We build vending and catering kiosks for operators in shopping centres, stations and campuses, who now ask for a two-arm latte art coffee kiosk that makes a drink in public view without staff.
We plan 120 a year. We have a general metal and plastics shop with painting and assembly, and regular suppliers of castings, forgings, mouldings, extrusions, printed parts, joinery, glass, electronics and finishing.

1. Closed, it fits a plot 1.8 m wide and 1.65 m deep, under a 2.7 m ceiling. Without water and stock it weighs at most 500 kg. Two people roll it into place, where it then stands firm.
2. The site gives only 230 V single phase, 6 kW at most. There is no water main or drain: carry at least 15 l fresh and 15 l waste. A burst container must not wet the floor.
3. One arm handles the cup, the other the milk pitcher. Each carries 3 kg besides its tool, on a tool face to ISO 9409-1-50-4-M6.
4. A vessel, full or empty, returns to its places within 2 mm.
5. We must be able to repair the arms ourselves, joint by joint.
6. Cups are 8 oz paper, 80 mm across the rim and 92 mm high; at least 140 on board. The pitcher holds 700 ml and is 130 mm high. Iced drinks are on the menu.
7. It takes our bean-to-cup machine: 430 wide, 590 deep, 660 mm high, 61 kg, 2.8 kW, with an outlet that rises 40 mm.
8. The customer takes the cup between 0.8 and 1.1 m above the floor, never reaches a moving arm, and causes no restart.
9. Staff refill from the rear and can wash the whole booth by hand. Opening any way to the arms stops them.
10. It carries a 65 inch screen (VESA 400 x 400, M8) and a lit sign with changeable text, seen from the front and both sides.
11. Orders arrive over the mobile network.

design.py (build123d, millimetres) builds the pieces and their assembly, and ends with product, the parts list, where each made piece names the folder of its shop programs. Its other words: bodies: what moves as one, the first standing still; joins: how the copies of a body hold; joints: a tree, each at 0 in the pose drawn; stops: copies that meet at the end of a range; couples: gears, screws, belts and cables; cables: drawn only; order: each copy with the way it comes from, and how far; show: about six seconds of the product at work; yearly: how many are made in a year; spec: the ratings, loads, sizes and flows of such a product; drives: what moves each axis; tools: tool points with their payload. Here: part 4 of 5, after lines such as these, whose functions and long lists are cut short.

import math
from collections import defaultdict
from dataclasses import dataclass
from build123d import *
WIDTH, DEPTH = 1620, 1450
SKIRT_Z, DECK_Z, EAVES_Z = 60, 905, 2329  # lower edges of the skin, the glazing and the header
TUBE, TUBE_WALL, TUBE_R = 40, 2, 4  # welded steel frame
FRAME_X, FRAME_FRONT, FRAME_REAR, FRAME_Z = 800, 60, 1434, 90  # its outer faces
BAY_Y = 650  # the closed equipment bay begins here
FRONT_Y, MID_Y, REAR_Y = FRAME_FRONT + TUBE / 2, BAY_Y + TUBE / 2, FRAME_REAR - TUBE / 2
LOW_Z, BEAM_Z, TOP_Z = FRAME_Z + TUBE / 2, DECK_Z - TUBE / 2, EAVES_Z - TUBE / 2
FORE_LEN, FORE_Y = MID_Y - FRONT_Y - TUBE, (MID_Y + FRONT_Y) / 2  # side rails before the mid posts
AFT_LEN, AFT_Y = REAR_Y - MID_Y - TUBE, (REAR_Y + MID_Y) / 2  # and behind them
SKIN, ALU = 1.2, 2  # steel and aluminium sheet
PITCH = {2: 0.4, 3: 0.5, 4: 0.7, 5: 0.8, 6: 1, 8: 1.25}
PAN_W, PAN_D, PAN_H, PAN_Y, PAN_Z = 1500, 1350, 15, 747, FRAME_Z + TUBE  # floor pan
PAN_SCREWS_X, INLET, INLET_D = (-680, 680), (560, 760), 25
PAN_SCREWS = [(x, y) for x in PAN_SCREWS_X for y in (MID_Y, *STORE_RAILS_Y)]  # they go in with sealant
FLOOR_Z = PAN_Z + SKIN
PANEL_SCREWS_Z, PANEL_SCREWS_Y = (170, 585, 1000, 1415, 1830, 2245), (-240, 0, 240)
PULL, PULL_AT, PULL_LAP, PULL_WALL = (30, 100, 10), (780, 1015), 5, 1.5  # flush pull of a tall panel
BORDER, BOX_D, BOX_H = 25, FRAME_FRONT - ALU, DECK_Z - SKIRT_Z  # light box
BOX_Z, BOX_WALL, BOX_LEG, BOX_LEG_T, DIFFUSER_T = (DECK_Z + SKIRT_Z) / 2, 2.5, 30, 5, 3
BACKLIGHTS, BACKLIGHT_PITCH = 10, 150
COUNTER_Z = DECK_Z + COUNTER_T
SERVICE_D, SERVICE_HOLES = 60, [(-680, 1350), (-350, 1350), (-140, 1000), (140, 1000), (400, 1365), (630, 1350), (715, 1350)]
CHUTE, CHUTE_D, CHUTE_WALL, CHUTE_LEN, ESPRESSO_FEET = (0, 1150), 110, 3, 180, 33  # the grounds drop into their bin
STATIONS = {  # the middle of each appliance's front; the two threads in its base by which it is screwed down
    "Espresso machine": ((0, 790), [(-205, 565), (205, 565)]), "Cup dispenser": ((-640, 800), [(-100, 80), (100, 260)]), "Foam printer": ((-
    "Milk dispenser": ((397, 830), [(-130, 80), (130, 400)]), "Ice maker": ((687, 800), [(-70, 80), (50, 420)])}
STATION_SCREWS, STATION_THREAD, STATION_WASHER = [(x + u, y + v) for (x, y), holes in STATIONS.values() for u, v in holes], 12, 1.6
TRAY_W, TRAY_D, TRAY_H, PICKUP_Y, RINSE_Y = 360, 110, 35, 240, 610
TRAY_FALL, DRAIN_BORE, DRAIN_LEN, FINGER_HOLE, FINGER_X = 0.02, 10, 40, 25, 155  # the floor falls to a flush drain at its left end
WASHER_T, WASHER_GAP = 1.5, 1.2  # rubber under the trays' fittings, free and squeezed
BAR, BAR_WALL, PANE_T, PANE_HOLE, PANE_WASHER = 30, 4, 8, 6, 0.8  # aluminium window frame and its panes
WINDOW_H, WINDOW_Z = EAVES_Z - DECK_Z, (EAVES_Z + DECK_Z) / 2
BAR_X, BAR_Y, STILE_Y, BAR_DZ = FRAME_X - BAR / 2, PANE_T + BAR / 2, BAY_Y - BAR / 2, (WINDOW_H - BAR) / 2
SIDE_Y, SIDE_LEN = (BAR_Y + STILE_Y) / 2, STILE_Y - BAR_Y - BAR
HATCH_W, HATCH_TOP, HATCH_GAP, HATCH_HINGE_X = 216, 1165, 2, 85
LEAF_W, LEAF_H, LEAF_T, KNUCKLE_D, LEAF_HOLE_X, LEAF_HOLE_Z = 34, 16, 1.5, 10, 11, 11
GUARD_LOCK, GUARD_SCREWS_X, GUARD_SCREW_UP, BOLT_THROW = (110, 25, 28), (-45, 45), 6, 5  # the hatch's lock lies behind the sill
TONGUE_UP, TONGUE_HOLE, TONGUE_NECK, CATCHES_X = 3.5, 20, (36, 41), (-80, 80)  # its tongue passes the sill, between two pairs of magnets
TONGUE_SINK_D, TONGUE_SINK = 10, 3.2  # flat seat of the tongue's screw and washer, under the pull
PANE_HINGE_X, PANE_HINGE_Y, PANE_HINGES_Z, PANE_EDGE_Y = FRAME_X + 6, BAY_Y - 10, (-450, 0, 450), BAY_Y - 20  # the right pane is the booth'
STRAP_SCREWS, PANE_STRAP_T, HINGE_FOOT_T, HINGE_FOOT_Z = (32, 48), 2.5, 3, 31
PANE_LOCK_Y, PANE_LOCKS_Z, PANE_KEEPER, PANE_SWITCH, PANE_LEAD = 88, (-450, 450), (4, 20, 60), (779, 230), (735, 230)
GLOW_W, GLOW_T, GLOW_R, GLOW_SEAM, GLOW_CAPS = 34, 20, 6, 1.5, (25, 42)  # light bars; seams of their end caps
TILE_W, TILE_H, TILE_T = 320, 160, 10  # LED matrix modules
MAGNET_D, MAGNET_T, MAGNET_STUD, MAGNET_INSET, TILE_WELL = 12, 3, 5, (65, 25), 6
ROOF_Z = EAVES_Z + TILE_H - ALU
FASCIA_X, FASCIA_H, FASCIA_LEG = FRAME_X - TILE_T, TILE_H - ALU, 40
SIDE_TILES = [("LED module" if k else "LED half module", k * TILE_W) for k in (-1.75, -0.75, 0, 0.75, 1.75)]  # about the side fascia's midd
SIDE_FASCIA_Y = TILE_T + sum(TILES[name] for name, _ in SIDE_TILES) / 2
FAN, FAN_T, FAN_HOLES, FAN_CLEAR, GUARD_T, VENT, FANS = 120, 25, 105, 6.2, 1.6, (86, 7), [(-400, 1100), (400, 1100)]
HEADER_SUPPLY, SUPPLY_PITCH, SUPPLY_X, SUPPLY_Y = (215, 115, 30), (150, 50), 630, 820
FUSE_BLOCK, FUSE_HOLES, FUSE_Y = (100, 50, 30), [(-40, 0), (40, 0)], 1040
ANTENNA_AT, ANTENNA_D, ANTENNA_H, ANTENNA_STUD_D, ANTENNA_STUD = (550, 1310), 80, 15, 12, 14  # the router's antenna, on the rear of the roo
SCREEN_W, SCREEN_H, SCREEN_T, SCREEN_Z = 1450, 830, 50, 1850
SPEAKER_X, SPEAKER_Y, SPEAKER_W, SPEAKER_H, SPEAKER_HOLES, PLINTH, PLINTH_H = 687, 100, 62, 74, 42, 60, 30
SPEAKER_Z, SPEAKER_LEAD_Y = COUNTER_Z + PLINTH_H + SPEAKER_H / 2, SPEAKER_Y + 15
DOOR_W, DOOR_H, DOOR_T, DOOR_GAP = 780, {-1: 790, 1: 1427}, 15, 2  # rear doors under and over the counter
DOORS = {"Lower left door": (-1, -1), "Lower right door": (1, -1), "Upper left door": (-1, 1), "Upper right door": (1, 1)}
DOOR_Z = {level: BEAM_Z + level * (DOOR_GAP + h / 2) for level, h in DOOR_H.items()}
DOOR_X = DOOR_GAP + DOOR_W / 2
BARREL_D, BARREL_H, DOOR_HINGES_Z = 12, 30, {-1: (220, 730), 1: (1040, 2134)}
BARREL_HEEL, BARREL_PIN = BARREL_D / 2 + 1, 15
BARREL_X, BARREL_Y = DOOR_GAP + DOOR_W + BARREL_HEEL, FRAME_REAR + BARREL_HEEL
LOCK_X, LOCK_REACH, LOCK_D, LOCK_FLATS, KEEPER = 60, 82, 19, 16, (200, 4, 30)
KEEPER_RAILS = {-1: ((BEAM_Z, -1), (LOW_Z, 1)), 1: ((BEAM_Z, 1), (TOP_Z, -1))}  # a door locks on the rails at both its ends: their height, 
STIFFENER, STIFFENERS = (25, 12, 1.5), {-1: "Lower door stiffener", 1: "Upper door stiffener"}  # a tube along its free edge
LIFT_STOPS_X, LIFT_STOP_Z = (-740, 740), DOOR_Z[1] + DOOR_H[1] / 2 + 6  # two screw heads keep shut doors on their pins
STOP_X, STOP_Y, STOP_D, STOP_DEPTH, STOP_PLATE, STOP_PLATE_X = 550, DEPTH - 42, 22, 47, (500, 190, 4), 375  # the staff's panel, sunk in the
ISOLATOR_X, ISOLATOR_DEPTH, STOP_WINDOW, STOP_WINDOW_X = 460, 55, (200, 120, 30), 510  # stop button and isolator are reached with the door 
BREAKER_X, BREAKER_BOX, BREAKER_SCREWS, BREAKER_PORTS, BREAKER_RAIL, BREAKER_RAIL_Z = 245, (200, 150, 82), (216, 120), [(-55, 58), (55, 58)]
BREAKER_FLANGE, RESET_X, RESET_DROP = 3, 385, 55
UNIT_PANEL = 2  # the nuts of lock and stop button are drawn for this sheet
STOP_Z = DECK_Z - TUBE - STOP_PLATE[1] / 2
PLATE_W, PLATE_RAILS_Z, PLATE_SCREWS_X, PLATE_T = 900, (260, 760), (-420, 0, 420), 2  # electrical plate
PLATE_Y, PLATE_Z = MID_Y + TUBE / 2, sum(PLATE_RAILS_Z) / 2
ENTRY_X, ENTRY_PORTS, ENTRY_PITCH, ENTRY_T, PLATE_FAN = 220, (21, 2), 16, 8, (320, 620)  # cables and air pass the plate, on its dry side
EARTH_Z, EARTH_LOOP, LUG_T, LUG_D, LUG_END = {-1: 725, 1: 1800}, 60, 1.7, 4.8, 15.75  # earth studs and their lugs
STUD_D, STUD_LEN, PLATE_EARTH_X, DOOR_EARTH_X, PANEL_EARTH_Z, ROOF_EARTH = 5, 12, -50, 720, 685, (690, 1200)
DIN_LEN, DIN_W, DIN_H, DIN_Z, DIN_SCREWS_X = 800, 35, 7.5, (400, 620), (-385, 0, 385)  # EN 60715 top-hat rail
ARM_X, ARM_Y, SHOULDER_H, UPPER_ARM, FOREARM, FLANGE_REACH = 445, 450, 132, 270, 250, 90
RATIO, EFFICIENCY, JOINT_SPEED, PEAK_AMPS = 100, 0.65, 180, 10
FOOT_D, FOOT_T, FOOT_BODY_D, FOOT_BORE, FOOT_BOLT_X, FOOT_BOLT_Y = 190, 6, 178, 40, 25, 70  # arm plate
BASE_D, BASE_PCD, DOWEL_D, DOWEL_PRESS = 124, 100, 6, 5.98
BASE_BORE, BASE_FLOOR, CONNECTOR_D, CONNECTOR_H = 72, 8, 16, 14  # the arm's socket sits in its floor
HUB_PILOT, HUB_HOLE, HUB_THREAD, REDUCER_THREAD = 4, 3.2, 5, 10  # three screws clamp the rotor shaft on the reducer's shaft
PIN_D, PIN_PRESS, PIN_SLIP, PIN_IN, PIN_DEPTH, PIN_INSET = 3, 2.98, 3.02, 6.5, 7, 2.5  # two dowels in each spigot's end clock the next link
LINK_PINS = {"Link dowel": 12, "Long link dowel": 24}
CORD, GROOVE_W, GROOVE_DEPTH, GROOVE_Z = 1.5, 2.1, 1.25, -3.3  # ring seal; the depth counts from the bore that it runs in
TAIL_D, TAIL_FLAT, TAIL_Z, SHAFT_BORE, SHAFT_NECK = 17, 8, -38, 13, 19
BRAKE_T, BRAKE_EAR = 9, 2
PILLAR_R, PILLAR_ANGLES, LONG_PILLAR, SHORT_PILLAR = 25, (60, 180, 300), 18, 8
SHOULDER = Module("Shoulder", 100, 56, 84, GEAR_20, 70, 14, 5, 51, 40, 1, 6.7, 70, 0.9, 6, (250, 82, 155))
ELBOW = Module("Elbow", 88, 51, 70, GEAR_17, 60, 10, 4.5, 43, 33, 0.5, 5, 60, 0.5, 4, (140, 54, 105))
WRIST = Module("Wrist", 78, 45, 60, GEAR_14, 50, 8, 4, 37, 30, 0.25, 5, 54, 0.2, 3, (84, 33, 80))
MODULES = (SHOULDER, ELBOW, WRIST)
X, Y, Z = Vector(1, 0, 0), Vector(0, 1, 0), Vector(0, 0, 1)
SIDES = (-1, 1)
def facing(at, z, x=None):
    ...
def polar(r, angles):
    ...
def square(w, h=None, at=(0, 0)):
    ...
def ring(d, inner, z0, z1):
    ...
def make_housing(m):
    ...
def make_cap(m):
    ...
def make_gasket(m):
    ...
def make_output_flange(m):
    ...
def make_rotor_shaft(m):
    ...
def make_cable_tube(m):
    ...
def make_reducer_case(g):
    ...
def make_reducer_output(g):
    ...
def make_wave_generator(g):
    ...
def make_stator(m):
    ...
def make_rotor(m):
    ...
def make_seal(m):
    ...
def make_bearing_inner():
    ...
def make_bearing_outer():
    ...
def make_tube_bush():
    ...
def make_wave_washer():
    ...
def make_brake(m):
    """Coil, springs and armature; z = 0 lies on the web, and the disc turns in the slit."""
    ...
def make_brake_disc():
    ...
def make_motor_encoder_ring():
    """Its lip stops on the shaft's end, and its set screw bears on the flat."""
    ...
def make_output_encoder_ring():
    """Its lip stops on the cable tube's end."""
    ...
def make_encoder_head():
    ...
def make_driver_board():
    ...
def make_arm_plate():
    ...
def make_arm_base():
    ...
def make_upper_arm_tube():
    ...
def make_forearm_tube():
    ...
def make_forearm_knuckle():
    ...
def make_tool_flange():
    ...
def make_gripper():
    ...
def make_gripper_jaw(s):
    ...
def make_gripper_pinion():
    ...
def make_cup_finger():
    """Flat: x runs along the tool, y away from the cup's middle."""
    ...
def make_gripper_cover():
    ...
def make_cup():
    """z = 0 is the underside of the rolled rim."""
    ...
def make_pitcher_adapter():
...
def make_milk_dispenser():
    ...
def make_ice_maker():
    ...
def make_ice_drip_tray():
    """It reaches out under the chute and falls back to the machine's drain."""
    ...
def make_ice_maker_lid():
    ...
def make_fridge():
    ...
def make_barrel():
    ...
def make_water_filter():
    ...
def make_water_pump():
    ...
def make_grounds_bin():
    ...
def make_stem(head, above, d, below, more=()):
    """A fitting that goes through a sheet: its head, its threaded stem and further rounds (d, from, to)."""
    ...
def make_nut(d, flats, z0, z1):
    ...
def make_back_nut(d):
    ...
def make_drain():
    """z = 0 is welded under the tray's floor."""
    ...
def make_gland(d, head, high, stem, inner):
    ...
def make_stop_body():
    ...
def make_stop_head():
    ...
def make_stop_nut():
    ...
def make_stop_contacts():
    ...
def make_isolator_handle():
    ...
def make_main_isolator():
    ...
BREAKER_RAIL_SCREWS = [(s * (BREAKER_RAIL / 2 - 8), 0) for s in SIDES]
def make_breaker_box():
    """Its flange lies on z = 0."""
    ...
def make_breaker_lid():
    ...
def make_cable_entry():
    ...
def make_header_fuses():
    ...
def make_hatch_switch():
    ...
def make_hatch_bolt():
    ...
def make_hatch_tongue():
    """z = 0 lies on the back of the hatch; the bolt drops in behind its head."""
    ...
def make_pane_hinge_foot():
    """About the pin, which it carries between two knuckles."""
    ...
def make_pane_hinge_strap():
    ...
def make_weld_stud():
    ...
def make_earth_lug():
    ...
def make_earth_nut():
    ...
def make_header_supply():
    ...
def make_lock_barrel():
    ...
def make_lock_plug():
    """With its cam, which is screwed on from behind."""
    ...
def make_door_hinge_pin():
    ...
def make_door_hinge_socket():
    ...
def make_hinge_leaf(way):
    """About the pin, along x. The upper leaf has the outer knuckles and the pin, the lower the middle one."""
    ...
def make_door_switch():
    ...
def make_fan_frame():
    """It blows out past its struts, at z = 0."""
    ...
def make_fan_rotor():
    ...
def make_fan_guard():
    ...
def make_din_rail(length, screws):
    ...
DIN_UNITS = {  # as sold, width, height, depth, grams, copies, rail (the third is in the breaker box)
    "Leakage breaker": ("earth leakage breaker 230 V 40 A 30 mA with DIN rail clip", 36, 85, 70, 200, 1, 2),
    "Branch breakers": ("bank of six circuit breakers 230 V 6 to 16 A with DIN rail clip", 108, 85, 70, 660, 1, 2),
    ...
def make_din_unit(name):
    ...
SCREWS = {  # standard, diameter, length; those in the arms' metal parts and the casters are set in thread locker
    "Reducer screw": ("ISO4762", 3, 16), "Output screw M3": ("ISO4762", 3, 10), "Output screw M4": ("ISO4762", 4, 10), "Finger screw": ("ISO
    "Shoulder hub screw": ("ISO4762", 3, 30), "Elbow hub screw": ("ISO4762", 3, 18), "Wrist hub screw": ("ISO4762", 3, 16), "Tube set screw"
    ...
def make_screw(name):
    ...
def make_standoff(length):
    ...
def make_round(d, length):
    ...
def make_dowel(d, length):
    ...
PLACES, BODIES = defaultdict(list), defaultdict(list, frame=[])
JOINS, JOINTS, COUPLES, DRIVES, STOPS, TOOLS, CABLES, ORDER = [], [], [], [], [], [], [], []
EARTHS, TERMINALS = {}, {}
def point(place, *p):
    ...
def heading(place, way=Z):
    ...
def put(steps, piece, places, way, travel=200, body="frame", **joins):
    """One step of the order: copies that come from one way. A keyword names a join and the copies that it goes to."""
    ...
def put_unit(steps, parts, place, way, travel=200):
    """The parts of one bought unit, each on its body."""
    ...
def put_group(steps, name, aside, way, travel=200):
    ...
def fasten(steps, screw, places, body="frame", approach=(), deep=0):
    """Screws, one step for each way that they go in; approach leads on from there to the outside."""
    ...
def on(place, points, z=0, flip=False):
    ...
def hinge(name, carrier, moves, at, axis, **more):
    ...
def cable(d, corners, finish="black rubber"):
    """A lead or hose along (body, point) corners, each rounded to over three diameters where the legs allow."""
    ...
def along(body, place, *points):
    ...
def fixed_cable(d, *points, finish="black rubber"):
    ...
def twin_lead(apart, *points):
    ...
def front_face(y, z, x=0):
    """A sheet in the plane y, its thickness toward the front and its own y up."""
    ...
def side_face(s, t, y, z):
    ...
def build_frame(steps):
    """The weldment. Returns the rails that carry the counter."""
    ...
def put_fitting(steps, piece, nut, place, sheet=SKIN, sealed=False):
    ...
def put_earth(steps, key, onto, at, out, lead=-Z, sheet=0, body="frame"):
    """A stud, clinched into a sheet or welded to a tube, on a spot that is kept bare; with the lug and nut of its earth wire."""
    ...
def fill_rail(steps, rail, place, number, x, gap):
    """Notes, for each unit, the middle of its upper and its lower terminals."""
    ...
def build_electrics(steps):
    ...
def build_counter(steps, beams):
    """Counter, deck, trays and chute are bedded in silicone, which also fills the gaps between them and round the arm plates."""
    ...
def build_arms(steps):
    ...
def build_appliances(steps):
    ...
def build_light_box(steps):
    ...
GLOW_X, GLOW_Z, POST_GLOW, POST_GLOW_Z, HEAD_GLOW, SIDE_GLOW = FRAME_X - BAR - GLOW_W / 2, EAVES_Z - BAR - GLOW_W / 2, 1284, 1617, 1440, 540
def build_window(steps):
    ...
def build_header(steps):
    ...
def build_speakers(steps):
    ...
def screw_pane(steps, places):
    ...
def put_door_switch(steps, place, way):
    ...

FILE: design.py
def put_lock_barrels(steps, places, sheet, body):
    put(steps, "Lock barrel", places, heading(places[0]), body=body)
    put(steps, "Lock nut", [p * Pos(0, 0, UNIT_PANEL - sheet) for p in places], -heading(places[0]), body=body)


def build_service_pane(steps):
    """The door by which the booth, the outlets and the pitcher are cleaned."""
    aside, body, outside = [], "service pane", FRAME_X + PANE_T
    hinges = [Pos(PANE_HINGE_X, PANE_HINGE_Y, WINDOW_Z + z) for z in PANE_HINGES_Z]
    locks = {f"{body} lock {k + 1}": facing((outside, PANE_LOCK_Y, WINDOW_Z + z), X, -Y) for k, z in enumerate(PANE_LOCKS_Z)}
    put_door_switch(steps, facing((*PANE_SWITCH, DECK_Z + BAR), -Z, -Y), X)
    pane = put(aside, "Service pane", side_face(1, PANE_T, 0, WINDOW_Z), X, body=body)
    put_lock_barrels(aside, list(locks.values()), PANE_T, body)
    put(aside, "Door magnet", facing((FRAME_X - 4, PANE_SWITCH[1], DECK_Z + BAR + 9), Z, Y), -X, body=body, glue=pane)
    put_group(steps, body, aside, X)
    for place in hinges:
        put_unit(steps, {"Pane hinge foot": "frame", "Pane hinge strap": body}, place, X)
    fasten(steps, "Hinge screw", [facing((FRAME_X + HINGE_FOOT_T, PANE_HINGE_Y, WINDOW_Z + z + s * HINGE_FOOT_Z), X) for z in PANE_HINGES_Z for s in SIDES])
    inside = [facing((FRAME_X, PANE_HINGE_Y - y, WINDOW_Z + z), -X) for y in STRAP_SCREWS for z in PANE_HINGES_Z]
    fasten(steps, "Pane screw", [p * Pos(0, 0, -PANE_T - PANE_STRAP_T) * Rot(180, 0, 0) for p in inside], body)
    put(steps, "Pane washer", inside, [-20 * X, -100 * Y, -150 * X, -BAY_Y * Y], body=body)
    put(steps, "Hinge nut", [p * Pos(0, 0, PANE_WASHER) for p in inside], [-20 * X, -100 * Y, -150 * X, -BAY_Y * Y], body=body)
    for lock, place in locks.items():
        put(steps, "Lock plug", place, [-120 * X, -200 * Y], body=lock)
        hinge(lock, body, lock, place.position, X, range=[0, 90])
    hinge(body, "frame", body, hinges[0].position, Z, range=[0, 175], after=dict.fromkeys(locks, 90))


def build_skin(steps):
    pane = front_face(PANE_T, WINDOW_Z)
    put(steps, "Front pane", pane, -Y)
    screw_pane(steps, on(pane, FRONT_PANE_SCREWS, PANE_T))
    put(steps, "Hatch magnet", [facing((x, PANE_T + 0.2, SILL_Z), Y) for x in CATCHES_X], -Y, glue="Window sill-1")
    aside = []
    hatch = put(aside, "Hatch", front_face(PANE_T, HATCH_Z), -Y, body="hatch")
    put(aside, "Hatch magnet", [front_face(PANE_T - 0.2, SILL_Z, x) for x in CATCHES_X], -Y, body="hatch", glue=hatch)
    put(aside, "Hatch tongue", facing((0, PANE_T, SILL_Z + TONGUE_UP), Y), Y, body="hatch")
    put(aside, "Pane washer", front_face(TONGUE_SINK, SILL_Z + TONGUE_UP), -Y, 20, "hatch")
    fasten(aside, "Tongue screw", [front_face(TONGUE_SINK - PANE_WASHER, SILL_Z + TONGUE_UP)], "hatch")
    put(aside, "Hatch pull", facing((0, 0, DECK_Z + 1 + BAR), -X, -Z), -Y, body="hatch", glue=hatch)
    put_group(steps, "hatch", aside, -Y)
    steps[-1]["aside"] = {"Hatch bolt-1": BOLT_THROW * X}
    for s in SIDES:
        put_unit(steps, {"Hinge upper leaf": "frame", "Hinge lower leaf": "hatch"}, Pos(HATCH_AXIS + X * s * HATCH_HINGE_X), -Y)
    for s, body in ((1, "frame"), (-1, "hatch")):
        fasten(steps, "Button screw M3", [facing((x, -LEAF_T, HATCH_AXIS.Z + s * LEAF_HOLE_Z), -Y) for x in LEAF_XS], body)
    hinge("hatch", "frame", "hatch", HATCH_AXIS, -X, range=[0, 178], holds_by="hand", after={"hatch bolt": BOLT_THROW})
    STOPS.append({"joint": "hatch", "at": 0, "between": [hatch, "Window sill-1"]})
    put(steps, "Side pane", side_face(-1, PANE_T, SIDE_Y, WINDOW_Z), -X)
    screw_pane(steps, [facing((-FRAME_X - PANE_T, SIDE_Y + y, WINDOW_Z + z), -X) for y, z in SIDE_PANE_SCREWS])
    for s in SIDES:
        for piece, y, z, post in (("Tall panel", AFT_Y, (SKIRT_Z + EAVES_Z) / 2, REAR_Y), ("Low panel", LOW_PANEL_Y, BOX_Z, MID_Y)):
            aside = []
            panel = put(aside, piece, side_face(s, ALU, y, z), s * X)
            put_earth(aside, (piece.lower(), s), panel, (s * FRAME_X, post - TUBE, PANEL_EARTH_Z), -s * X, sheet=ALU)
            if post == REAR_Y:
                put(aside, "Flush pull", facing((s * (FRAME_X + ALU), *PULL_AT), s * X, Y), s * X, glue=panel)
            put_group(steps, panel + " with stud", aside, s * X)
        spots = [*((y, z) for y in (MID_Y, REAR_Y) for z in PANEL_SCREWS_Z), *((FORE_Y + y, z) for y in PANEL_SCREWS_Y for z in (LOW_Z, BEAM_Z))]
        fasten(steps, "Tapping screw", [facing((s * (FRAME_X + ALU), y, z), s * X) for y, z in spots])


def build_staff_panel(steps):
    for parts, nut, contacts, x, z in (({"Emergency stop": "frame", "Stop head": "stop button"}, "Stop nut", "Stop contacts", STOP_X, STOP_Z),
                                       ({"Isolator handle": "frame"}, "Isolator nut", "Main isolator", ISOLATOR_X, STOP_Z),
                                       ({"Reset button": "frame"}, "Reset nut", "Reset contacts", RESET_X, STOP_Z - RESET_DROP)):
        place = facing((x, STOP_Y, z), Y, X)
        put_unit(steps, parts, place, Y)
        put(steps, nut, place * Pos(0, 0, UNIT_PANEL - STOP_PLATE[2]), -Y, 30)
        put(steps, contacts, place, -Y, 30)
    JOINTS.append({"name": "stop button", "type": "slide", "on": "frame", "moves": "stop button", "at": (STOP_X, STOP_Y + 10, STOP_Z), "axis": -Y, "range": [0, 5]})
    aside, box = [], facing((BREAKER_X, STOP_Y, STOP_Z), Y, -X)
    rail = box * Pos(0, 0, BREAKER_RAIL_Z)
    put(steps, "Breaker box", box, Y)
    fill_rail(aside, put(aside, "Breaker rail", rail, Y), rail, 2, -73, 2)
    put_group(steps, "breakers", aside, Y)
    fasten(steps, "Tapping screw", on(rail, BREAKER_RAIL_SCREWS, 1))
    put(steps, "Breaker lid", box * Pos(0, 0, BREAKER_FLANGE), Y)
    fasten(steps, "Pane screw", on(box, square(*BREAKER_SCREWS), 2 * BREAKER_FLANGE))


def build_doors(steps):
    for s in SIDES:
        put_door_switch(steps, Pos(s * SWITCH_X, REAR_Y, EAVES_Z - TUBE), Y)
    for name, (s, level) in DOORS.items():
        aside, body = [], name.lower()
        locks = {f"{body} lock {k + 1}": (facing((s * LOCK_X, DEPTH, z + way * LOCK_REACH), Y, -way * Z), way) for k, (z, way) in enumerate(KEEPER_RAILS[level])}
        door = put(aside, name, front_face(DEPTH, DOOR_Z[level], s * DOOR_X), Y, body=body)
        put(aside, STIFFENERS[level], Pos(s * (DOOR_GAP + 4 + STIFFENER[0] / 2), DEPTH - SKIN - STIFFENER[1] / 2, DOOR_Z[level]), -Y, body=body, weld=door)
        put(aside, "Door hinge socket", [facing((s * BARREL_X, BARREL_Y, z), Z, s * X) for z in DOOR_HINGES_Z[level]], s * X, body=body, weld=door)
        put_earth(aside, ("door", s, level), door, (s * DOOR_EARTH_X, DEPTH - SKIN, EARTH_Z[level]), -Y, sheet=SKIN, body=body)
        put_lock_barrels(aside, [place for place, _ in locks.values()], SKIN, body)
        if level > 0:
            put(aside, "Door magnet", Pos(s * SWITCH_X, DEPTH - SKIN - 4, EAVES_Z - TUBE - 8), -Y, body=body, glue=door)
        elif s > 0:
            put(aside, "Edge trim", front_face(DEPTH, STOP_Z, STOP_WINDOW_X), Y, 20, body)
        put_group(steps, body, aside, Y)
        steps[-1] = {"put": steps[-1]["put"], "path": [(0, 0, BARREL_PIN + 1), (0, 200, 0)]}
        for lock, (place, way) in locks.items():
            put(steps, "Lock plug", place, [-TUBE * Y, (EARTH_Z[level] - 110 - place.position.Z) * Z, -20 * Y, s * WIDTH * X], body=lock)
            hinge(lock, body, lock, place.position, -s * way * Y, range=[0, 90])
        hinge(body, "frame", body, (s * BARREL_X, BARREL_Y, DOOR_HINGES_Z[level][0]), -s * Z, range=[0, 165], after=dict.fromkeys(locks, 90))
    fasten(steps, "Tapping screw", [facing((x, FRAME_REAR, LIFT_STOP_Z), Y) for x in LIFT_STOPS_X])


def wire_cabinet():
    """Cables and hoses outside the arms."""
    lane, overhead = PLATE_Z - 20, DECK_Z - 80
    ports = iter(grid(ENTRY_PORTS, (ENTRY_PITCH, ENTRY_PITCH), (ENTRY_X, PLATE_Z)))
    inner = lambda name: min(TERMINALS[name], key=lambda t: abs(t.Z - lane))
    for k, (a, b) in enumerate((
            *(("Terminal strip-1", "Supply " + supply) for supply in ("48 V-1", "48 V-2", "24 V-1")), ("Supply 24 V-1", "Fuse terminals-1"),
            *(("Fuse terminals-1", unit) for unit in ("Safety relay-1", "PLC-1", "Router-1", "Computer-1")), ("Router-1", "PLC-1"), ("Router-1", "Computer-1"), ("Safety relay-1", "PLC-1"),
            *(pair for n in (1, 2) for pair in ((f"Supply 48 V-{n}", "Contactor-1"), ("Contactor-1", "Contactor-2"), ("Safety relay-1", f"Contactor-{n}"),
                                                *((unit, f"Arm controller-{n}") for unit in ("Contactor-2", "Fuse terminals-1", "Safety relay-1", "Router-1")))))):
        p, q = (inner(name) + Y * 7 * (k % 5) for name in (a, b))
        fixed_cable(6, p, (p.X, p.Y, lane + 7 * (k // 5)), (q.X, q.Y, lane + 7 * (k // 5)), q)

    def way_out(name, d):
        """From a unit's terminals through the next port of the cable entry."""
        p, (x, z) = inner(name) + 20 * Y, next(ports)
        return [p, (p.X, p.Y, z), *([(x, p.Y, z)] if abs(p.X - x) > 6.5 * d else [(x, PLATE_Y + 3 * d, z)]), (x, BAY_Y - 20, z)]

    def feed(unit, d, *points):
        """Out of the cover, up, and under the beams to the first point's x and y."""
        out = way_out(unit + "-1", d)
        fixed_cable(d, *out, (*out[-1][:2], overhead), (*points[0][:2], overhead), *points)

    # Mains: cord, isolator, breaker box, terminal strip
    switch_y, box_y = STOP_Y - ISOLATOR_DEPTH, STOP_Y - BREAKER_BOX[2] + 3
    mains_in, mains_out = (Vector(BREAKER_X - u, box_y, STOP_Z + v) for u, v in BREAKER_PORTS)
    fixed_cable(13, (INLET[0], REAR_Y, 7), (*INLET, 7), (*INLET, STOP_Z - 15), (ISOLATOR_X, switch_y - 150, STOP_Z - 15), (ISOLATOR_X, switch_y, STOP_Z - 15))
    fixed_cable(13, (ISOLATOR_X, switch_y, STOP_Z + 15), (ISOLATOR_X, box_y - 55, STOP_Z + 15), mains_in - 55 * Y, mains_in)
    (leak_in, leak_out), (branch_out, branch_in) = TERMINALS["Leakage breaker-1"], TERMINALS["Branch breakers-1"]
    for port, p in ((mains_in, leak_in), (mains_out, branch_out)):
        fixed_cable(4, port, (port.X, p.Y, port.Z), (port.X, p.Y, p.Z))
    fixed_cable(4, leak_out, leak_out - 18 * Z, branch_in - 18 * Z, branch_in)
    out = way_out("Terminal strip-1", 13)
    fixed_cable(13, *out, (*out[-1][:2], mains_out.Z), mains_out - 300 * Y, mains_out)
    for n, s in ((1, 1), (2, -1)):
        out = way_out(f"Arm controller-{n}", 9)
        fixed_cable(9, *out, (s * ARM_X, ARM_Y, out[-1][2]), (s * ARM_X, ARM_Y, COUNTER_Z + FOOT_T - CONNECTOR_H))
    out, fan = way_out("Fuse terminals-1", 3), Vector(PLATE_FAN[0] - FAN / 2, PLATE_Y - FAN_T / 2, PLATE_FAN[1])
    fixed_cable(3, *out, (*out[-1][:2], fan.Z), fan - 30 * X, fan)
    cups, printer, waste, espresso, milk, ice, riser = SERVICE_HOLES
    belly, tray_floor = COUNTER_Z + ESPRESSO_FEET, COUNTER_Z - TRAY_H + SKIN + WASHER_GAP
    for unit, (x, y), back in (("PLC", cups, 1120), ("Terminal strip", printer, 1230), ("PLC", milk, 1310), ("Terminal strip", ice, 1300)):
        feed(unit, 7, (x, y, COUNTER_Z + 120), (x, back, COUNTER_Z + 120))
    for unit, (x, y), back in (("Router", printer, 1230), ("PLC", ice, 1300)):
        feed(unit, 5, (x + 12, y, COUNTER_Z + 120), (x + 12, back, COUNTER_Z + 120))
    feed("Terminal strip", 10, (espresso[0] + 12, espresso[1], belly))
    feed("PLC", 5, (espresso[0], espresso[1] - 14, belly))
    for unit, x, y, z in (("Terminal strip", 300, 920, 480), ("PLC", -600, 960, 87), ("PLC", -580, 1210, 490), ("PLC", -290, 1230, 490), ("PLC", 330, 920, 480)):
        feed(unit, 5, (x, y, FLOOR_Z + z))
    for y, below in ((PICKUP_Y, 30), (RINSE_Y, 40)):
        feed("PLC", 4, (4, y, tray_floor - below))
    for s in SIDES:
        feed("Computer", 3, (s * SPEAKER_X, SPEAKER_LEAD_Y, COUNTER_Z + 60), (s * SPEAKER_X, SPEAKER_Y + 2, COUNTER_Z + 60))

    # Up the right rear post to the screen, the header, the lights and the fans
    x, y = riser
    attic, tile_z, under_rail = ROOF_Z - 12, EAVES_Z + FASCIA_H / 2, EAVES_Z - TUBE - 10
    for unit, dx in (("Terminal strip", -14), ("Computer", -6)):
        feed(unit, 7, (x + dx, y, SCREEN_Z), (x + dx, BAY_Y, SCREEN_Z))
    flanks = {s: [Vector(s * (FASCIA_X + TILE_WELL), SIDE_FASCIA_Y - s * v, tile_z) for _, v in SIDE_TILES] for s in SIDES}
    front = [Vector(-u, TILE_T - TILE_WELL, tile_z) for u in FASCIAS["Cross fascia"][3]]
    tiles = [*((p, -X) for p in flanks[1]), *((p, Y) for p in front), *((p, X) for p in flanks[-1])]
    feed("Computer", 7, (x + 3, y + 6, tile_z - 80), (x + 3, tiles[0][0].Y, tile_z), tiles[0][0])
    for (p, u), (q, v) in zip(tiles, tiles[1:]):  # data
        fixed_cable(4, p, p + u * 40, q + v * 40, q)
    supply_end, channel = SUPPLY_Y + HEADER_SUPPLY[0] / 2, FASCIA_X - 30
    for s in SIDES:
        mains = s * (SUPPLY_X - 35)
        feed("Terminal strip", 7, (x + 4 * s, y + 14, attic), (mains, y - 60, attic), (mains, supply_end, attic))
        fixed_cable(12, (s * (SUPPLY_X + 10), supply_end, attic), (s * (SUPPLY_X + 10), FUSE_Y - FUSE_BLOCK[0] / 2, attic))
        for k, p in enumerate(sorted(flanks[s] + (front[:3] if s > 0 else front[3:]), key=lambda t: t.Y)):  # a fused lead to each module
            fuse, end, z = Vector(s * (SUPPLY_X + FUSE_BLOCK[1] / 2), FUSE_Y + 10 * (k - 3.5), attic), p + 7 * Z, attic - 5 * k
            turn = [(s * channel, 90, z), (end.X, 90, end.Z)] if p in front else [(s * channel, end.Y, end.Z)]
            fixed_cable(5, fuse, (s * channel, fuse.Y, z), *turn, end)
    feed("PLC", 4, (x + 12, y, attic), (FANS[1][0], FANS[1][1] + 100, attic), (FANS[1][0], FANS[1][1] + FAN / 2, attic))
    fixed_cable(4, (FANS[1][0] - FAN / 2, FANS[1][1], attic), (FANS[0][0] + FAN / 2, FANS[0][1], attic))
    post_top = POST_GLOW_Z + POST_GLOW / 2
    feed("PLC", 4, (x + 8, y - 12, under_rail), (GLOW_X - 8, STILE_Y, under_rail), (GLOW_X - 8, STILE_Y, post_top))
    for s in SIDES:
        for end, at in ((1, STILE_Y), (-1, BAR_Y)):
            twin_lead(s * X + end * Y, (s * GLOW_X, at, post_top), (s * GLOW_X, at, GLOW_Z), (s * GLOW_X, SIDE_Y + end * 255, GLOW_Z), (s * (BAR_X - GLOW_T / 2), SIDE_Y + end * 255, GLOW_Z))
        twin_lead(Y, (s * (GLOW_X - 8), BAR_Y, post_top), (s * (GLOW_X - 8), BAR_Y, GLOW_Z), (s * HEAD_GLOW / 2, BAR_Y, GLOW_Z))
    bars, bar_y, bar_top = [u for u, _ in grid((BACKLIGHTS, 1), (BACKLIGHT_PITCH, 0))], BOX_D - 3, BOX_Z + 340
    feed("PLC", 4, (BOX_LEAD[0], FRAME_FRONT + 60, BOX_LEAD[1]), (BOX_LEAD[0], 30, BOX_LEAD[1]), (bars[-1], 30, BOX_LEAD[1]), (bars[-1], bar_y - 3, BOX_LEAD[1]))
    for a, b in zip(bars, bars[1:]):
        twin_lead(Z, (a + 10, bar_y, bar_top), (b - 10, bar_y, bar_top))

    # Stop circuit
    feed("Safety relay", 4, (0, SPEAKER_LEAD_Y, COUNTER_Z + 5), (0, BAR_Y + BAR / 2 + GUARD_LOCK[1], COUNTER_Z + 5))
    feed("Safety relay", 4, (*PANE_LEAD, DECK_Z + BAR + 8), (PANE_SWITCH[0] - 24, PANE_SWITCH[1], DECK_Z + BAR + 8))
    for s in SIDES:
        feed("Safety relay", 4, (x - 8, y - 12 + 2 * s, under_rail), (s * SWITCH_X, y - 12 + 2 * s, under_rail), (s * SWITCH_X, REAR_Y - 10, under_rail))
    for u, z, back in ((STOP_X, STOP_Z, 40), (RESET_X, STOP_Z - RESET_DROP, 60)):
        feed("Safety relay", 4, (u, STOP_Y - STOP_DEPTH - back, z), (u, STOP_Y - STOP_DEPTH, z))

    # Earth wires; those of the doors hang in a loop at the hinge
    earth = TERMINALS["Terminal strip-1"][0]
    EARTHS["strip"] = along("frame", Pos(earth), (0, 0, 0), (0, 0, EARTH_Z[-1] - earth.Z))
    cable(4, along("frame", Pos(), *way_out("Terminal strip-1", 4)) + EARTHS["mid post", 1][::-1], "green plastic")
    bonds = [("strip", "plate"), ("roof", ("rear post", 1, 1))]
    for s in SIDES:
        bonds += [(("mid post", s), ("low panel", s)), (("rear post", s, -1), ("tall panel", s)), *((("rear post", s, level), ("door", s, level)) for level in SIDES)]
    for a, b in bonds:
        (body, p), (_, q) = EARTHS[a][-1], EARTHS[b][-1]
        middle = (p + q) / 2
        cable(4, [*EARTHS[a], (body, middle - X * math.copysign(50, middle.X) * (a != "strip")), *EARTHS[b][::-1]], "green plastic")

    # The antenna's coaxial lead follows the others up the right rear post
    feed("Router", 5, (x, y - 21, tile_z), (*ANTENNA_AT, tile_z), (*ANTENNA_AT, ROOF_Z + ALU - ANTENNA_STUD))

    def hose(d, *points):
        fixed_cable(d, *points, finish="white rubber")

    cap, pump, head, fridge, bypass = FLOOR_Z + 490, FLOOR_Z + 95, FLOOR_Z + 370, FLOOR_Z + 480, -PLATE_W / 2 - 40
    hose(8, (-580, 1240, cap), (-580, 1240, 700), (-500, 980, 700), (-500, 980, pump))
    hose(8, (-500, 940, pump), (-500, 940, 580), (-315, 960, 580), (-315, 960, head))
    hose(8, (-285, 960, head), (-285, 960, 790), (espresso[0] - 12, espresso[1], 790), (espresso[0] - 12, espresso[1], belly))
    hose(8, (-300, 975, head), (-300, 975, 775), (200, 1050, 775), (ice[0], ice[1] - 14, 775), (ice[0], ice[1] - 14, COUNTER_Z + 80), (ice[0], 1300, COUNTER_Z + 80))
    hose(8, (-300, 945, head), (-300, 945, 640), (bypass, 880, 640), (bypass, RINSE_Y, 640), (-4, RINSE_Y, 750), (-4, RINSE_Y, tray_floor - 40))
    hose(8, (-300, 960, head), (-300, 960, 760), (milk[0], 960, 760), (milk[0], 960, fridge))  # rinses both milk lines from their cold ends
    hose(8, (milk[0] + 14, 1200, fridge), (milk[0] + 14, 1200, 720), (milk[0] + 14, milk[1], 720), (milk[0] + 14, milk[1], COUNTER_Z + 150), (milk[0] + 14, 1310, COUNTER_Z + 150))
    hose(8, (milk[0], 1100, fridge), (milk[0], 1100, 750), (espresso[0], espresso[1] + 14, 790), (espresso[0], espresso[1] + 14, belly))
    pickup, rinse = (point(place, 0, 0, -DRAIN_LEN) for place in PLACES["Drain"])
    drains = [  # each falls 4 in 100 or more
        [(milk[0] - 15, 1310, COUNTER_Z + 70), (milk[0] - 15, milk[1], COUNTER_Z + 66), (milk[0] - 15, milk[1], 815), (milk[0] - 15, 1230, 805), (-180, 1230, 775)],
        [(ice[0] - 15, 1300, COUNTER_Z + 50), (ice[0] - 15, ice[1], COUNTER_Z + 48), (ice[0] - 15, ice[1], 830), (ice[0] - 15, 1250, 820), (-180, 1250, 780)],
        [pickup, (pickup.X, PICKUP_Y, 790), (bypass - 40, 600, 730), (bypass - 40, 880, 712)],
        [rinse, (rinse.X, RINSE_Y, 790), (bypass - 20, 600, 730), (bypass - 20, 880, 712)],
        [(*waste, belly), (*waste, 810)]]
    for run, (u, v) in zip(drains, polar(14, range(0, 360, 72))):
        inlet = (u - 290, v + 1230)
        hose(14, *run, (*inlet, cap + 60), (*inlet, cap))


BEAMS = build_frame(ORDER)
put(ORDER, "Floor pan", Pos(0, PAN_Y, PAN_Z), [(KEEPER[2] + 5) * Z, DEPTH * Y])
fasten(ORDER, "Tapping screw", on(Pos(0, 0, FLOOR_Z), PAN_SCREWS))
put_fitting(ORDER, "Mains gland", "Back nut M25", Pos(*INLET, FLOOR_Z))
build_light_box(ORDER)
build_electrics(ORDER)
build_counter(ORDER, BEAMS)
build_arms(ORDER)
build_appliances(ORDER)
build_window(ORDER)
build_speakers(ORDER)
build_staff_panel(ORDER)
build_doors(ORDER)
build_header(ORDER)
build_service_pane(ORDER)
build_skin(ORDER)
wire_cabinet()


def copies(name, shape):
    return [place * shape for place in PLACES[name]]


if __name__ == "__main__":
    assembly = Compound(children=[
        *copies("Front post", make_tube("Front post")),  # Front post
        *copies("Left mid post", make_tube("Left mid post")),  # Left mid post
        *copies("Right mid post", make_tube("Right mid post")),  # Right mid post
        *copies("Rear post", make_tube("Rear post")),  # Rear post
        *copies("Cross rail", make_tube("Cross rail")),  # Cross rail
        *copies("Floor rail", make_tube("Floor rail")),  # Floor rail
        *copies("Front rail", make_tube("Front rail")),  # Front rail
        *copies("Arm beam", make_tube("Arm beam")),  # Arm beam
        *copies("Plate rail", make_tube("Plate rail")),  # Plate rail
        *copies("Top rear rail", make_tube("Top rear rail")),  # Top rear rail
        *copies("Top mid rail", make_tube("Top mid rail")),  # Top mid rail
        *copies("Fore rail", make_tube("Fore rail")),  # Fore rail
        *copies("Left sill rail", make_tube("Left sill rail")),  # Left sill rail
        *copies("Right sill rail", make_tube("Right sill rail")),  # Right sill rail
        *copies("Aft rail", make_tube("Aft rail")),  # Aft rail
        *copies("Top side rail", make_tube("Top side rail")),  # Top side rail
        *copies("Screen upright", make_tube("Screen upright")),  # Screen upright
        *copies("Window post", make_tube("Window post")),  # Window post
        *copies("Window stile", make_tube("Window stile")),  # Window stile
        *copies("Window sill", make_tube("Window sill")),  # Window sill
        *copies("Window head", make_tube("Window head")),  # Window head
        *copies("Side sill", make_tube("Side sill")),  # Side sill
        *copies("Side head", make_tube("Side head")),  # Side head
        *copies("Door stile", make_tube("Door stile")),  # Door stile
        *copies("Door sill", make_tube("Door sill")),  # Door sill
        *copies("Pane keeper", bar(*PANE_KEEPER)),  # Pane keeper
        *copies("Light box rail", make_light_box_profile("Light box rail")),  # Light box rail
        *copies("Light box stile", make_light_box_profile("Light box stile")),  # Light box stile
        *copies("Cross fascia", make_fascia("Cross fascia")),  # Cross fascia
        *copies("Side fascia", make_fascia("Side fascia")),  # Side fascia
        *copies("Roof bearer", make_fascia("Roof bearer")),  # Roof bearer
        *copies("Stop plate", make_stop_plate()),  # Stop plate
        *copies("Caster plate", make_caster_plate()),  # Caster plate
        *copies("Crush sleeve", make_crush_sleeve()),  # Crush sleeve
        *copies("Lock keeper", make_lock_keeper()),  # Lock keeper
        *copies("Door hinge pin", make_door_hinge_pin()),  # Door hinge pin
        *copies("Caster", make_caster()),  # Caster
        *copies("Caster wheel", make_caster_wheel()),  # Caster wheel
        *copies("Caster foot", make_caster_foot()),  # Caster foot
        *copies("Floor pan", make_floor_pan()),  # Floor pan
        *copies("Mains gland", make_gland(INLET_D, 33, 28, 10, 13.2)),  # Mains gland
        *copies("Back nut M25", make_back_nut(INLET_D)),  # Back nut M25
        *copies("Back pan", make_back_pan()),  # Back pan
        *copies("Lead gland", make_gland(BOX_LEAD_D, 17, 20, 8, 4.2)),  # Lead gland
        *copies("Back nut M12", make_back_nut(BOX_LEAD_D)),  # Back nut M12
        *copies("Backlight", bar(20, 6, 700)),  # Backlight
        *copies("Diffuser", make_diffuser()),  # Diffuser
        *copies("Corner trim", make_corner_trim()),  # Corner trim
        *copies("Electrical plate", make_electrical_plate()),  # Electrical plate
        *copies("Electrical cover", make_electrical_cover()),  # Electrical cover
        *copies("Cable entry", make_cable_entry()),  # Cable entry
        *copies("Weld stud", make_weld_stud()),  # Weld stud
        *copies("Clinch stud", make_round(STUD_D, STUD_LEN)),  # Clinch stud
        *copies("Earth lug", make_earth_lug()),  # Earth lug
        *copies("Earth nut", make_earth_nut()),  # Earth nut
        *copies("DIN rail", make_din_rail(DIN_LEN, [(x, 0) for x in DIN_SCREWS_X])),  # DIN rail
        *copies("Supply 48 V", make_din_unit("Supply 48 V")),  # Supply 48 V
        *copies("Supply 24 V", make_din_unit("Supply 24 V")),  # Supply 24 V
        *copies("Supply 5 V", make_header_supply()),  # Supply 5 V
        *copies("Arm controller", make_din_unit("Arm controller")),  # Arm controller
        *copies("Main isolator", make_main_isolator()),  # Main isolator
        *copies("Isolator handle", make_isolator_handle()),  # Isolator handle
        *copies("Isolator nut", make_stop_nut()),  # Isolator nut
        *copies("Reset button", make_stem(29.5, 11, STOP_D, 13, [(22, 11, 13)])),  # Reset button
        *copies("Reset nut", make_stop_nut()),  # Reset nut
        *copies("Reset contacts", make_stop_contacts()),  # Reset contacts
        *copies("Breaker box", make_breaker_box()),  # Breaker box
        *copies("Breaker lid", make_breaker_lid()),  # Breaker lid
        *copies("Breaker rail", make_din_rail(BREAKER_RAIL, BREAKER_RAIL_SCREWS)),  # Breaker rail
        *copies("Fuse terminals", make_din_unit("Fuse terminals")),  # Fuse terminals
        *copies("Header fuses", make_header_fuses()),  # Header fuses
        *copies("Leakage breaker", make_din_unit("Leakage breaker")),  # Leakage breaker
        *copies("Branch breakers", make_din_unit("Branch breakers")),  # Branch breakers
        *copies("Terminal strip", make_din_unit("Terminal strip")),  # Terminal strip
        *copies("Safety relay", make_din_unit("Safety relay")),  # Safety relay
        *copies("Contactor", make_din_unit("Contactor")),  # Contactor
        *copies("PLC", make_din_unit("PLC")),  # PLC
        *copies("Router", make_din_unit("Router")),  # Router
        *copies("Antenna", make_stem(ANTENNA_D, ANTENNA_H, ANTENNA_STUD_D, ANTENNA_STUD)),  # Antenna
        *copies("Computer", make_din_unit("Computer")),  # Computer
        *copies("Counter", make_counter()),  # Counter
        *copies("Deck", make_deck()),  # Deck
        *copies("Tray pan", make_tray_pan()),  # Tray pan
        *copies("Tray end", make_tray_end()),  # Tray end
        *copies("Tray rim", make_tray_rim()),  # Tray rim

        *copies("Sealing washer", ring(28, 20, 0, WASHER_T)),  # Sealing washer
        *copies("Grounds chute", make_grounds_chute()),  # Grounds chute
        *copies("Service collar", make_service_collar()),  # Service collar
        *copies("Cup sensor", make_stem(28, 32, 20, 30)),  # Cup sensor
        *copies("Back nut M20", make_back_nut(20)),  # Back nut M20
        *copies("Drain", make_drain()),  # Drain
        *copies("Tray grate", make_tray_grate()),  # Tray grate
        *copies("Rinser", make_stem(30, 4, 20, 40, [(14, 4, 78), (38, 36, 40)])),  # Rinser
        *copies("Arm plate", make_arm_plate()),  # Arm plate
        *copies("Dowel", make_dowel(DOWEL_D, 16)),  # Dowel
        *copies("Link dowel", make_dowel(PIN_D, LINK_PINS["Link dowel"])),  # Link dowel
        *copies("Long link dowel", make_dowel(PIN_D, LINK_PINS["Long link dowel"])),  # Long link dowel
        *copies("Wave washer", make_wave_washer()),  # Wave washer
        *copies("Tube bush", make_tube_bush()),  # Tube bush
        *copies("Arm base", make_arm_base()),  # Arm base
        *copies("Shoulder housing", make_housing(SHOULDER)),  # Shoulder housing
        *copies("Shoulder stator", make_stator(SHOULDER)),  # Shoulder stator
        *copies("Shoulder rotor shaft", make_rotor_shaft(SHOULDER)),  # Shoulder rotor shaft
        *copies("Shoulder rotor", make_rotor(SHOULDER)),  # Shoulder rotor
        *copies("Bearing inner ring", make_bearing_inner()),  # Bearing inner ring
        *copies("Bearing outer ring", make_bearing_outer()),  # Bearing outer ring
        *copies("Shoulder reducer case", make_reducer_case(SHOULDER.gear)),  # Shoulder reducer case
        *copies("Shoulder reducer output", make_reducer_output(SHOULDER.gear)),  # Shoulder reducer output
        *copies("Shoulder wave generator", make_wave_generator(SHOULDER.gear)),  # Shoulder wave generator
        *copies("Shoulder output flange", make_output_flange(SHOULDER)),  # Shoulder output flange
        *copies("Shoulder cable tube", make_cable_tube(SHOULDER)),  # Shoulder cable tube
        *copies("Shoulder seal", make_seal(SHOULDER)),  # Shoulder seal
        *copies("Shoulder brake", make_brake(SHOULDER)),  # Shoulder brake
        *copies("Shoulder brake disc", make_brake_disc()),  # Shoulder brake disc
        *copies("Elbow brake", make_brake(ELBOW)),  # Elbow brake
        *copies("Elbow brake disc", make_brake_disc()),  # Elbow brake disc
        *copies("Wrist brake", make_brake(WRIST)),  # Wrist brake
        *copies("Wrist brake disc", make_brake_disc()),  # Wrist brake disc
        *copies("Long standoff", make_standoff(LONG_PILLAR)),  # Long standoff
        *copies("Motor encoder ring", make_motor_encoder_ring()),  # Motor encoder ring
        *copies("Output encoder ring", make_output_encoder_ring()),  # Output encoder ring
        *copies("Driver board", make_driver_board()),  # Driver board
        *copies("Encoder head", make_encoder_head()),  # Encoder head
        *copies("Short standoff", make_standoff(SHORT_PILLAR)),  # Short standoff
        *copies("Upper arm tube", make_upper_arm_tube()),  # Upper arm tube
        *copies("Elbow housing", make_housing(ELBOW)),  # Elbow housing
        *copies("Elbow stator", make_stator(ELBOW)),  # Elbow stator
        *copies("Elbow rotor shaft", make_rotor_shaft(ELBOW)),  # Elbow rotor shaft
        *copies("Elbow rotor", make_rotor(ELBOW)),  # Elbow rotor
        *copies("Elbow reducer case", make_reducer_case(ELBOW.gear)),  # Elbow reducer case
        *copies("Elbow reducer output", make_reducer_output(ELBOW.gear)),  # Elbow reducer output
        *copies("Elbow wave generator", make_wave_generator(ELBOW.gear)),  # Elbow wave generator
        *copies("Elbow output flange", make_output_flange(ELBOW)),  # Elbow output flange
        *copies("Elbow cable tube", make_cable_tube(ELBOW)),  # Elbow cable tube
        *copies("Elbow seal", make_seal(ELBOW)),  # Elbow seal
        *copies("Forearm knuckle", make_forearm_knuckle()),  # Forearm knuckle
        *copies("Forearm tube", make_forearm_tube()),  # Forearm tube
        *copies("Wrist housing", make_housing(WRIST)),  # Wrist housing
        *copies("Wrist stator", make_stator(WRIST)),  # Wrist stator
        *copies("Wrist rotor shaft", make_rotor_shaft(WRIST)),  # Wrist rotor shaft
        *copies("Wrist rotor", make_rotor(WRIST)),  # Wrist rotor
        *copies("Wrist reducer case", make_reducer_case(WRIST.gear)),  # Wrist reducer case
        *copies("Wrist reducer output", make_reducer_output(WRIST.gear)),  # Wrist reducer output
        *copies("Wrist wave generator", make_wave_generator(WRIST.gear)),  # Wrist wave generator
        *copies("Wrist output flange", make_output_flange(WRIST)),  # Wrist output flange
        *copies("Wrist cable tube", make_cable_tube(WRIST)),  # Wrist cable tube
        *copies("Wrist seal", make_seal(WRIST)),  # Wrist seal
        *copies("Tool flange", make_tool_flange()),  # Tool flange
        *copies("Shoulder gasket", make_gasket(SHOULDER)),  # Shoulder gasket
        *copies("Shoulder cap", make_cap(SHOULDER)),  # Shoulder cap
        *copies("Elbow gasket", make_gasket(ELBOW)),  # Elbow gasket
        *copies("Elbow cap", make_cap(ELBOW)),  # Elbow cap
        *copies("Wrist gasket", make_gasket(WRIST)),  # Wrist gasket
        *copies("Wrist cap", make_cap(WRIST)),  # Wrist cap
        *copies("Gripper", make_gripper()),  # Gripper
        *copies("Gripper pinion", make_gripper_pinion()),  # Gripper pinion
        *copies("First jaw", make_gripper_jaw(-1)),  # First jaw
        *copies("Second jaw", make_gripper_jaw(1)),  # Second jaw
        *copies("Gripper cover", make_gripper_cover()),  # Gripper cover
        *copies("Cup finger", make_cup_finger()),  # Cup finger
        *copies("Cup", make_cup()),  # Cup
        *copies("Pitcher adapter", make_pitcher_adapter()),  # Pitcher adapter
        *copies("Pitcher holder", make_pitcher_holder()),  # Pitcher holder
        *copies("Pitcher", make_pitcher()),  # Pitcher
        *copies("Pitcher clamp", make_pitcher_clamp()),  # Pitcher clamp
        *copies("Ice maker", make_ice_maker()),  # Ice maker
        *copies("Ice maker lid", make_ice_maker_lid()),  # Ice maker lid
        *copies("Ice drip tray", make_ice_drip_tray()),  # Ice drip tray
        *copies("Cup dispenser", make_cup_dispenser()),  # Cup dispenser
        *copies("Milk dispenser", make_milk_dispenser()),  # Milk dispenser
        *copies("Espresso machine", make_espresso_machine()),  # Espresso machine
        *copies("Espresso display", make_espresso_display()),  # Espresso display
        *copies("Espresso spout", make_espresso_spout()),  # Espresso spout
        *copies("Foam printer", make_foam_printer()),  # Foam printer
        *copies("Printer lift", make_printer_lift()),  # Printer lift
        *copies("Water pump", make_water_pump()),  # Water pump
        *copies("Water filter", make_water_filter()),  # Water filter
        *copies("Barrel", make_barrel()),  # Barrel
        *copies("Grounds bin", make_grounds_bin()),  # Grounds bin
        *copies("Fridge", make_fridge()),  # Fridge
        *copies("Screen", make_screen()),  # Screen
        *copies("Screen glass", make_screen_glass()),  # Screen glass
        *copies("Head light", make_light_bar(HEAD_GLOW, [HEAD_GLOW / 2])),  # Head light
        *copies("Side light", make_light_bar(SIDE_GLOW, GLOW_CAPS[:1])),  # Side light
        *copies("Post light", make_light_bar(POST_GLOW, GLOW_CAPS)),  # Post light
        *copies("Hatch switch", make_hatch_switch()),  # Hatch switch
        *copies("Hatch bolt", make_hatch_bolt()),  # Hatch bolt
        *copies("Hatch tongue", make_hatch_tongue()),  # Hatch tongue
        *copies("Speaker plinth", make_speaker_plinth()),  # Speaker plinth
        *copies("Speaker box", make_speaker_box()),  # Speaker box
        *copies("Speaker", make_speaker()),  # Speaker
        *copies("Door switch", make_door_switch()),  # Door switch
        *copies("Lower left door", make_door("Lower left door")),  # Lower left door
        *copies("Lower right door", make_door("Lower right door")),  # Lower right door
        *copies("Upper left door", make_door("Upper left door")),  # Upper left door
        *copies("Upper right door", make_door("Upper right door")),  # Upper right door
        *copies("Lower door stiffener", make_door_stiffener(-1)),  # Lower door stiffener
        *copies("Upper door stiffener", make_door_stiffener(1)),  # Upper door stiffener
        *copies("Edge trim", make_edge_trim()),  # Edge trim
        *copies("Door hinge socket", make_door_hinge_socket()),  # Door hinge socket
        *copies("Door magnet", bar(28, 8, 14)),  # Door magnet
        *copies("Lock barrel", make_lock_barrel()),  # Lock barrel
        *copies("Lock plug", make_lock_plug()),  # Lock plug
        *copies("Base connector", make_stem(20, CONNECTOR_H, CONNECTOR_D, BASE_FLOOR)),  # Base connector
        *copies("Lock nut", make_nut(LOCK_D, 22, -UNIT_PANEL - 3, -UNIT_PANEL)),  # Lock nut
        *copies("Emergency stop", make_stop_body()),  # Emergency stop
        *copies("Stop head", make_stop_head()),  # Stop head
        *copies("Stop nut", make_stop_nut()),  # Stop nut
        *copies("Stop contacts", make_stop_contacts()),  # Stop contacts
        *copies("LED module", make_tile("LED module")),  # LED module
        *copies("LED half module", make_tile("LED half module")),  # LED half module
        *copies("Pot magnet", make_stem(MAGNET_D, MAGNET_T, 3, MAGNET_STUD)),  # Pot magnet
        *copies("Grommet", make_grommet()),  # Grommet
        *copies("Roof", make_roof()),  # Roof
        *copies("Fan frame", make_fan_frame()),  # Fan frame
        *copies("Fan rotor", make_fan_rotor()),  # Fan rotor
        *copies("Fan guard", make_fan_guard()),  # Fan guard
        *copies("Stalk plate", make_stalk_plate()),  # Stalk plate
        *copies("Roof stalk", make_roof_stalk()),  # Roof stalk
        *copies("Roof saucer", make_roof_saucer()),  # Roof saucer
        *copies("Front pane", make_front_pane()),  # Front pane
        *copies("Hatch", make_hatch()),  # Hatch
        *copies("Hatch magnet", make_round(*HATCH_MAGNET)),  # Hatch magnet
        *copies("Hatch pull", make_hatch_pull()),  # Hatch pull
        *copies("Hinge upper leaf", make_hinge_leaf(1)),  # Hinge upper leaf
        *copies("Hinge lower leaf", make_hinge_leaf(-1)),  # Hinge lower leaf
        *copies("Side pane", make_side_pane()),  # Side pane
        *copies("Service pane", make_service_pane()),  # Service pane
        *copies("Pane hinge foot", make_pane_hinge_foot()),  # Pane hinge foot
        *copies("Pane hinge strap", make_pane_hinge_strap()),  # Pane hinge strap
        *copies("Tall panel", make_tall_panel()),  # Tall panel
        *copies("Flush pull", make_flush_pull()),  # Flush pull
        *copies("Low panel", make_low_panel()),  # Low panel
        *copies("Reducer screw", make_screw("Reducer screw")),  # Reducer screw
        *copies("Output screw M3", make_screw("Output screw M3")),  # Output screw M3
        *copies("Output screw M4", make_screw("Output screw M4")),  # Output screw M4
        *copies("Finger screw", make_screw("Finger screw")),  # Finger screw
        *copies("Shoulder hub screw", make_screw("Shoulder hub screw")),  # Shoulder hub screw
        *copies("Elbow hub screw", make_screw("Elbow hub screw")),  # Elbow hub screw
        *copies("Wrist hub screw", make_screw("Wrist hub screw")),  # Wrist hub screw
        *copies("Tube set screw", make_screw("Tube set screw")),  # Tube set screw
        *copies("Ring set screw", make_screw("Ring set screw")),  # Ring set screw
        *copies("Appliance screw", make_screw("Appliance screw")),  # Appliance screw
        *copies("Hatch switch screw", make_screw("Hatch switch screw")),  # Hatch switch screw
        *copies("Tongue screw", make_screw("Tongue screw")),  # Tongue screw
        *copies("Sealing screw", make_screw("Sealing screw")),  # Sealing screw
        *copies("Neck screw", make_screw("Neck screw")),  # Neck screw
        *copies("Long neck screw", make_screw("Long neck screw")),  # Long neck screw
        *copies("Button screw M3", make_screw("Button screw M3")),  # Button screw M3
        *copies("Base screw", make_screw("Base screw")),  # Base screw
        *copies("Gripper screw", make_screw("Gripper screw")),  # Gripper screw
        *copies("Cap screw M6", make_screw("Cap screw M6")),  # Cap screw M6
        *copies("Clamp screw", make_screw("Clamp screw")),  # Clamp screw
        *copies("Bolt M8", make_screw("Bolt M8")),  # Bolt M8
        *copies("Light box screw", make_screw("Light box screw")),  # Light box screw
        *copies("Pane washer", ring(9, 4.3, 0, PANE_WASHER)),  # Pane washer
        *copies("Appliance washer", ring(12, 6.4, 0, STATION_WASHER)),  # Appliance washer
        *copies("Hinge nut", make_nut(4, 7, 0, 3.2)),  # Hinge nut
        *copies("Hinge screw", make_screw("Hinge screw")),  # Hinge screw
        *copies("Fan screw", make_screw("Fan screw")),  # Fan screw
        *copies("Supply screw", make_screw("Supply screw")),  # Supply screw
        *copies("Pane screw", make_screw("Pane screw")),  # Pane screw
        *copies("Saucer screw", make_screw("Saucer screw")),  # Saucer screw
        *copies("Tapping screw", make_screw("Tapping screw")),  # Tapping screw
        *copies("Speaker screw", make_screw("Speaker screw")),  # Speaker screw
    ])


# ---------------------------------------------------------------- the product
def made(material, finish, *names):
    return {name: {"folder": name.lower().replace(" ", "_"), "material": material, "finish": finish} for name in names}


def bought(sold, material, finish, grams, **more):
    return {"bought": sold, "material": material, "finish": finish, "grams": grams, **more}


def thread(d, z0, z1, at=((0, 0),), male=False, pitch=None):
    return [{"male": male, "d": d, "pitch": pitch or PITCH[d], "from": [x, y, z0], "to": [x, y, z1]} for x, y in at]


def cross_threads(d, depth, places):
    return [{"male": False, "d": d, "pitch": PITCH[d], "from": p.position, "to": point(p, 0, 0, -depth)} for p in places]


def appliance(name, *data):
    return bought(*data, threads=thread(6, 0, STATION_THREAD, STATIONS[name][1]))


def module_pieces(m):
    size, g = m.name + " ", m.gear
    reducer = f"strain wave reducer, high-torque hollow unit {g.size}, {RATIO} to 1, {g.rated} N m (average {g.lasting}, peak {g.peak}), bore {g.bore}"
    brake = f"thin spring-applied brake {m.brake_torque} N m, 48 V {m.brake_watts} W, bore {TAIL_D}, {m.brake} x {BRAKE_T}"
    motor = f"frameless torque motor {m.stator} x {m.stack}, bore {m.rotor}, {m.motor_torque} N m, 48 V {m.amps} A"
    return {
        **made("aluminium A356", ARM_PAINT, size + "housing"), **made("ABS", ARM_PLASTIC, size + "cap"), **made("foam", "light grey rubber", size + "gasket"),
        **made("aluminium 6061-T6", "aluminium", size + "output flange", size + "cable tube"), **made("alloy steel 42CrMo4", "blackened steel", size + "rotor shaft"),
        size + "reducer case": bought(reducer, "alloy steel", "grey steel", g.grams[0]),
        size + "reducer output": bought(reducer, "bearing steel", "bright steel", g.grams[1], threads=thread(g.out_m, g.out_z, g.out_z - 1.5 * g.out_m, g.output_holes)),
        size + "wave generator": bought(reducer, "alloy steel", "bright steel", g.grams[2], threads=thread(3, g.in_z, g.in_z + HUB_THREAD, g.input_holes)),
        size + "stator": bought(motor, "electrical steel", "copper", m.grams[0]),
        size + "rotor": bought(motor, "steel", "nickel", m.grams[1]),
        size + "brake": bought(brake, "steel", "zinc steel", m.grams[2]),
        size + "brake disc": bought(brake, "steel", "blackened steel", 15),
        size + "seal": {"bought": f"ORING {m.skirt - 2 * CORD:g}x{CORD}", "material": "rubber NBR"},
    }


ARM_PAINT, ARM_PLASTIC, DARK, GLOW = "#d5dbea paint", "#d5dbea plastic", "#2b2f36 paint", "#c8f2ff plastic"
CASTER = "levelling caster, plate 73 x 73, wheel 50 x 25, 250 kg"
GRIPPER = "parallel gripper with servo motor 48 V 10 W, rack and pinion, CAN, stroke 30, 40 N, foot ISO 9409-1-50-4-M6"
ESPRESSO = "bean-to-cup espresso machine 230 V 2800 W with grinders, self-rinsing milk frother, motor-lifted outlet, thermostat and thermal fuse"
FOAM_PRINTER, ICE_MAKER, SCREEN = "foam printer 230 V 60 W with cup lift actuator, stroke 150", "ice maker and dispenser 230 V 300 W with drained drip tray", "LCD screen 65 inch 230 V 180 W"
LOCK, DOOR_HINGE, HATCH_HINGE = "cam lock 19 x 20, cam 45, 2 keys, keyed alike", "weld-on drop-profile hinge 12 x 60", f"stainless soft-close damper hinge {LEAF_W} x {2 * LEAF_H}, 0.5 N m"
STOP_BUTTON = "emergency stop button 22 mm, 40 mm head, twist release, 2 NC"
FAN_UNIT = "axial fan 120 x 120 x 25, 24 V, 135 m3/h"
HATCH_LOCK = "guard-locking safety switch 24 V, RFID coded, two channels, bolt shut by spring and opened by solenoid actuator, holds 500 N"
ISOLATOR, RESET_BUTTON = "rotary main isolator 2-pole 230 V 40 A, padlockable, shrouded, 22 mm fixing", "reset push button 22 mm, 24 V, 1 NO"
BREAKER_CASE, PANE_HINGE = "flush distribution box IP65 for 8 modules, with clear flap", "stainless strap hinge for a pane of 8, pin 4"
PIECES = {
    **made("mild steel S235", DARK, *(name for name, tube in TUBES.items() if tube[0] == STEEL), "Crush sleeve", "Caster plate", "Lock keeper", "Stop plate", *STIFFENERS.values()),
    **made("aluminium 6063-T6", "aluminium", *(name for name, tube in TUBES.items() if tube[0] == ALLOY), *BOX_PROFILES, "Corner trim", "Hatch pull", "Speaker plinth", "Roof stalk", "Pane keeper"),
    **made("stainless steel 304", "stainless steel", "Floor pan", "Tray pan", "Tray end", "Tray rim", "Tray grate"),
    **made("steel DC01", DARK, *FASCIAS, *DOORS),
    **made("galvanised steel DX51D", "zinc steel", "Electrical plate", "Electrical cover"),
    **made("aluminium 5052-H32", DARK, "Tall panel", "Low panel", "Roof"), **made("aluminium 5052-H32", "white paint", "Back pan"),
    **made("acrylic", "#f2f5fb plastic", "Counter", "Deck"), **made("acrylic", "#cdd6fb plastic", "Diffuser"), **made("acrylic", "clear", "Front pane", "Side pane", "Service pane", "Hatch", "Grounds chute", "Service collar"),
    **made("aluminium 6061-T6", ARM_PAINT, "Arm base", "Upper arm tube", "Forearm tube", "Tool flange", "Pitcher adapter", "Pitcher holder"),
    **made("aluminium 6061-T6", "aluminium", "Cup finger", "Pitcher clamp", "Roof saucer", "Stalk plate"),
    **made("aluminium A356", ARM_PAINT, "Forearm knuckle"), **made("mild steel S235", ARM_PAINT, "Arm plate"),
    **made("PA12", ARM_PLASTIC, "Gripper cover"), **made("PA12", "black plastic", "Speaker box"), **made("FR4", "green", "Driver board"),
    **{name: entry for m in MODULES for name, entry in module_pieces(m).items()},
    **{name: {"bought": f"{standard} {'' if standard == 'TAPPING' else 'M'}{d}x{length}", "finish": "blackened steel" if standard in ("ISO4762", "ISO4026") else "stainless steel"}
       for name, (standard, d, length) in SCREWS.items()},
    **{name: bought(sold, *(("PC-ABS V0", "light grey plastic") if rail else ("aluminium", "aluminium")), grams) for name, (sold, *_, grams, _, rail) in DIN_UNITS.items()},
    **{f"Back nut M{d}": bought(f"back nut M{d} x 1.5", "brass", "nickel", d / 2, threads=thread(d, 0, -5, pitch=1.5)) for d in (BOX_LEAD_D, 20, INLET_D)},
    **{f"{name} standoff": bought(f"brass hexagon pillar M3 x {length} with a stud of 6", "brass", "brass", 0.2 * length, threads=thread(3, 0, -6, male=True) + thread(3, length, length - 6.5))
       for name, length in (("Long", LONG_PILLAR), ("Short", SHORT_PILLAR))},
    "Dowel": {"bought": "ISO2338 6x16"},
    **{name: {"bought": f"ISO2338 {PIN_D}x{length}"} for name, length in LINK_PINS.items()},
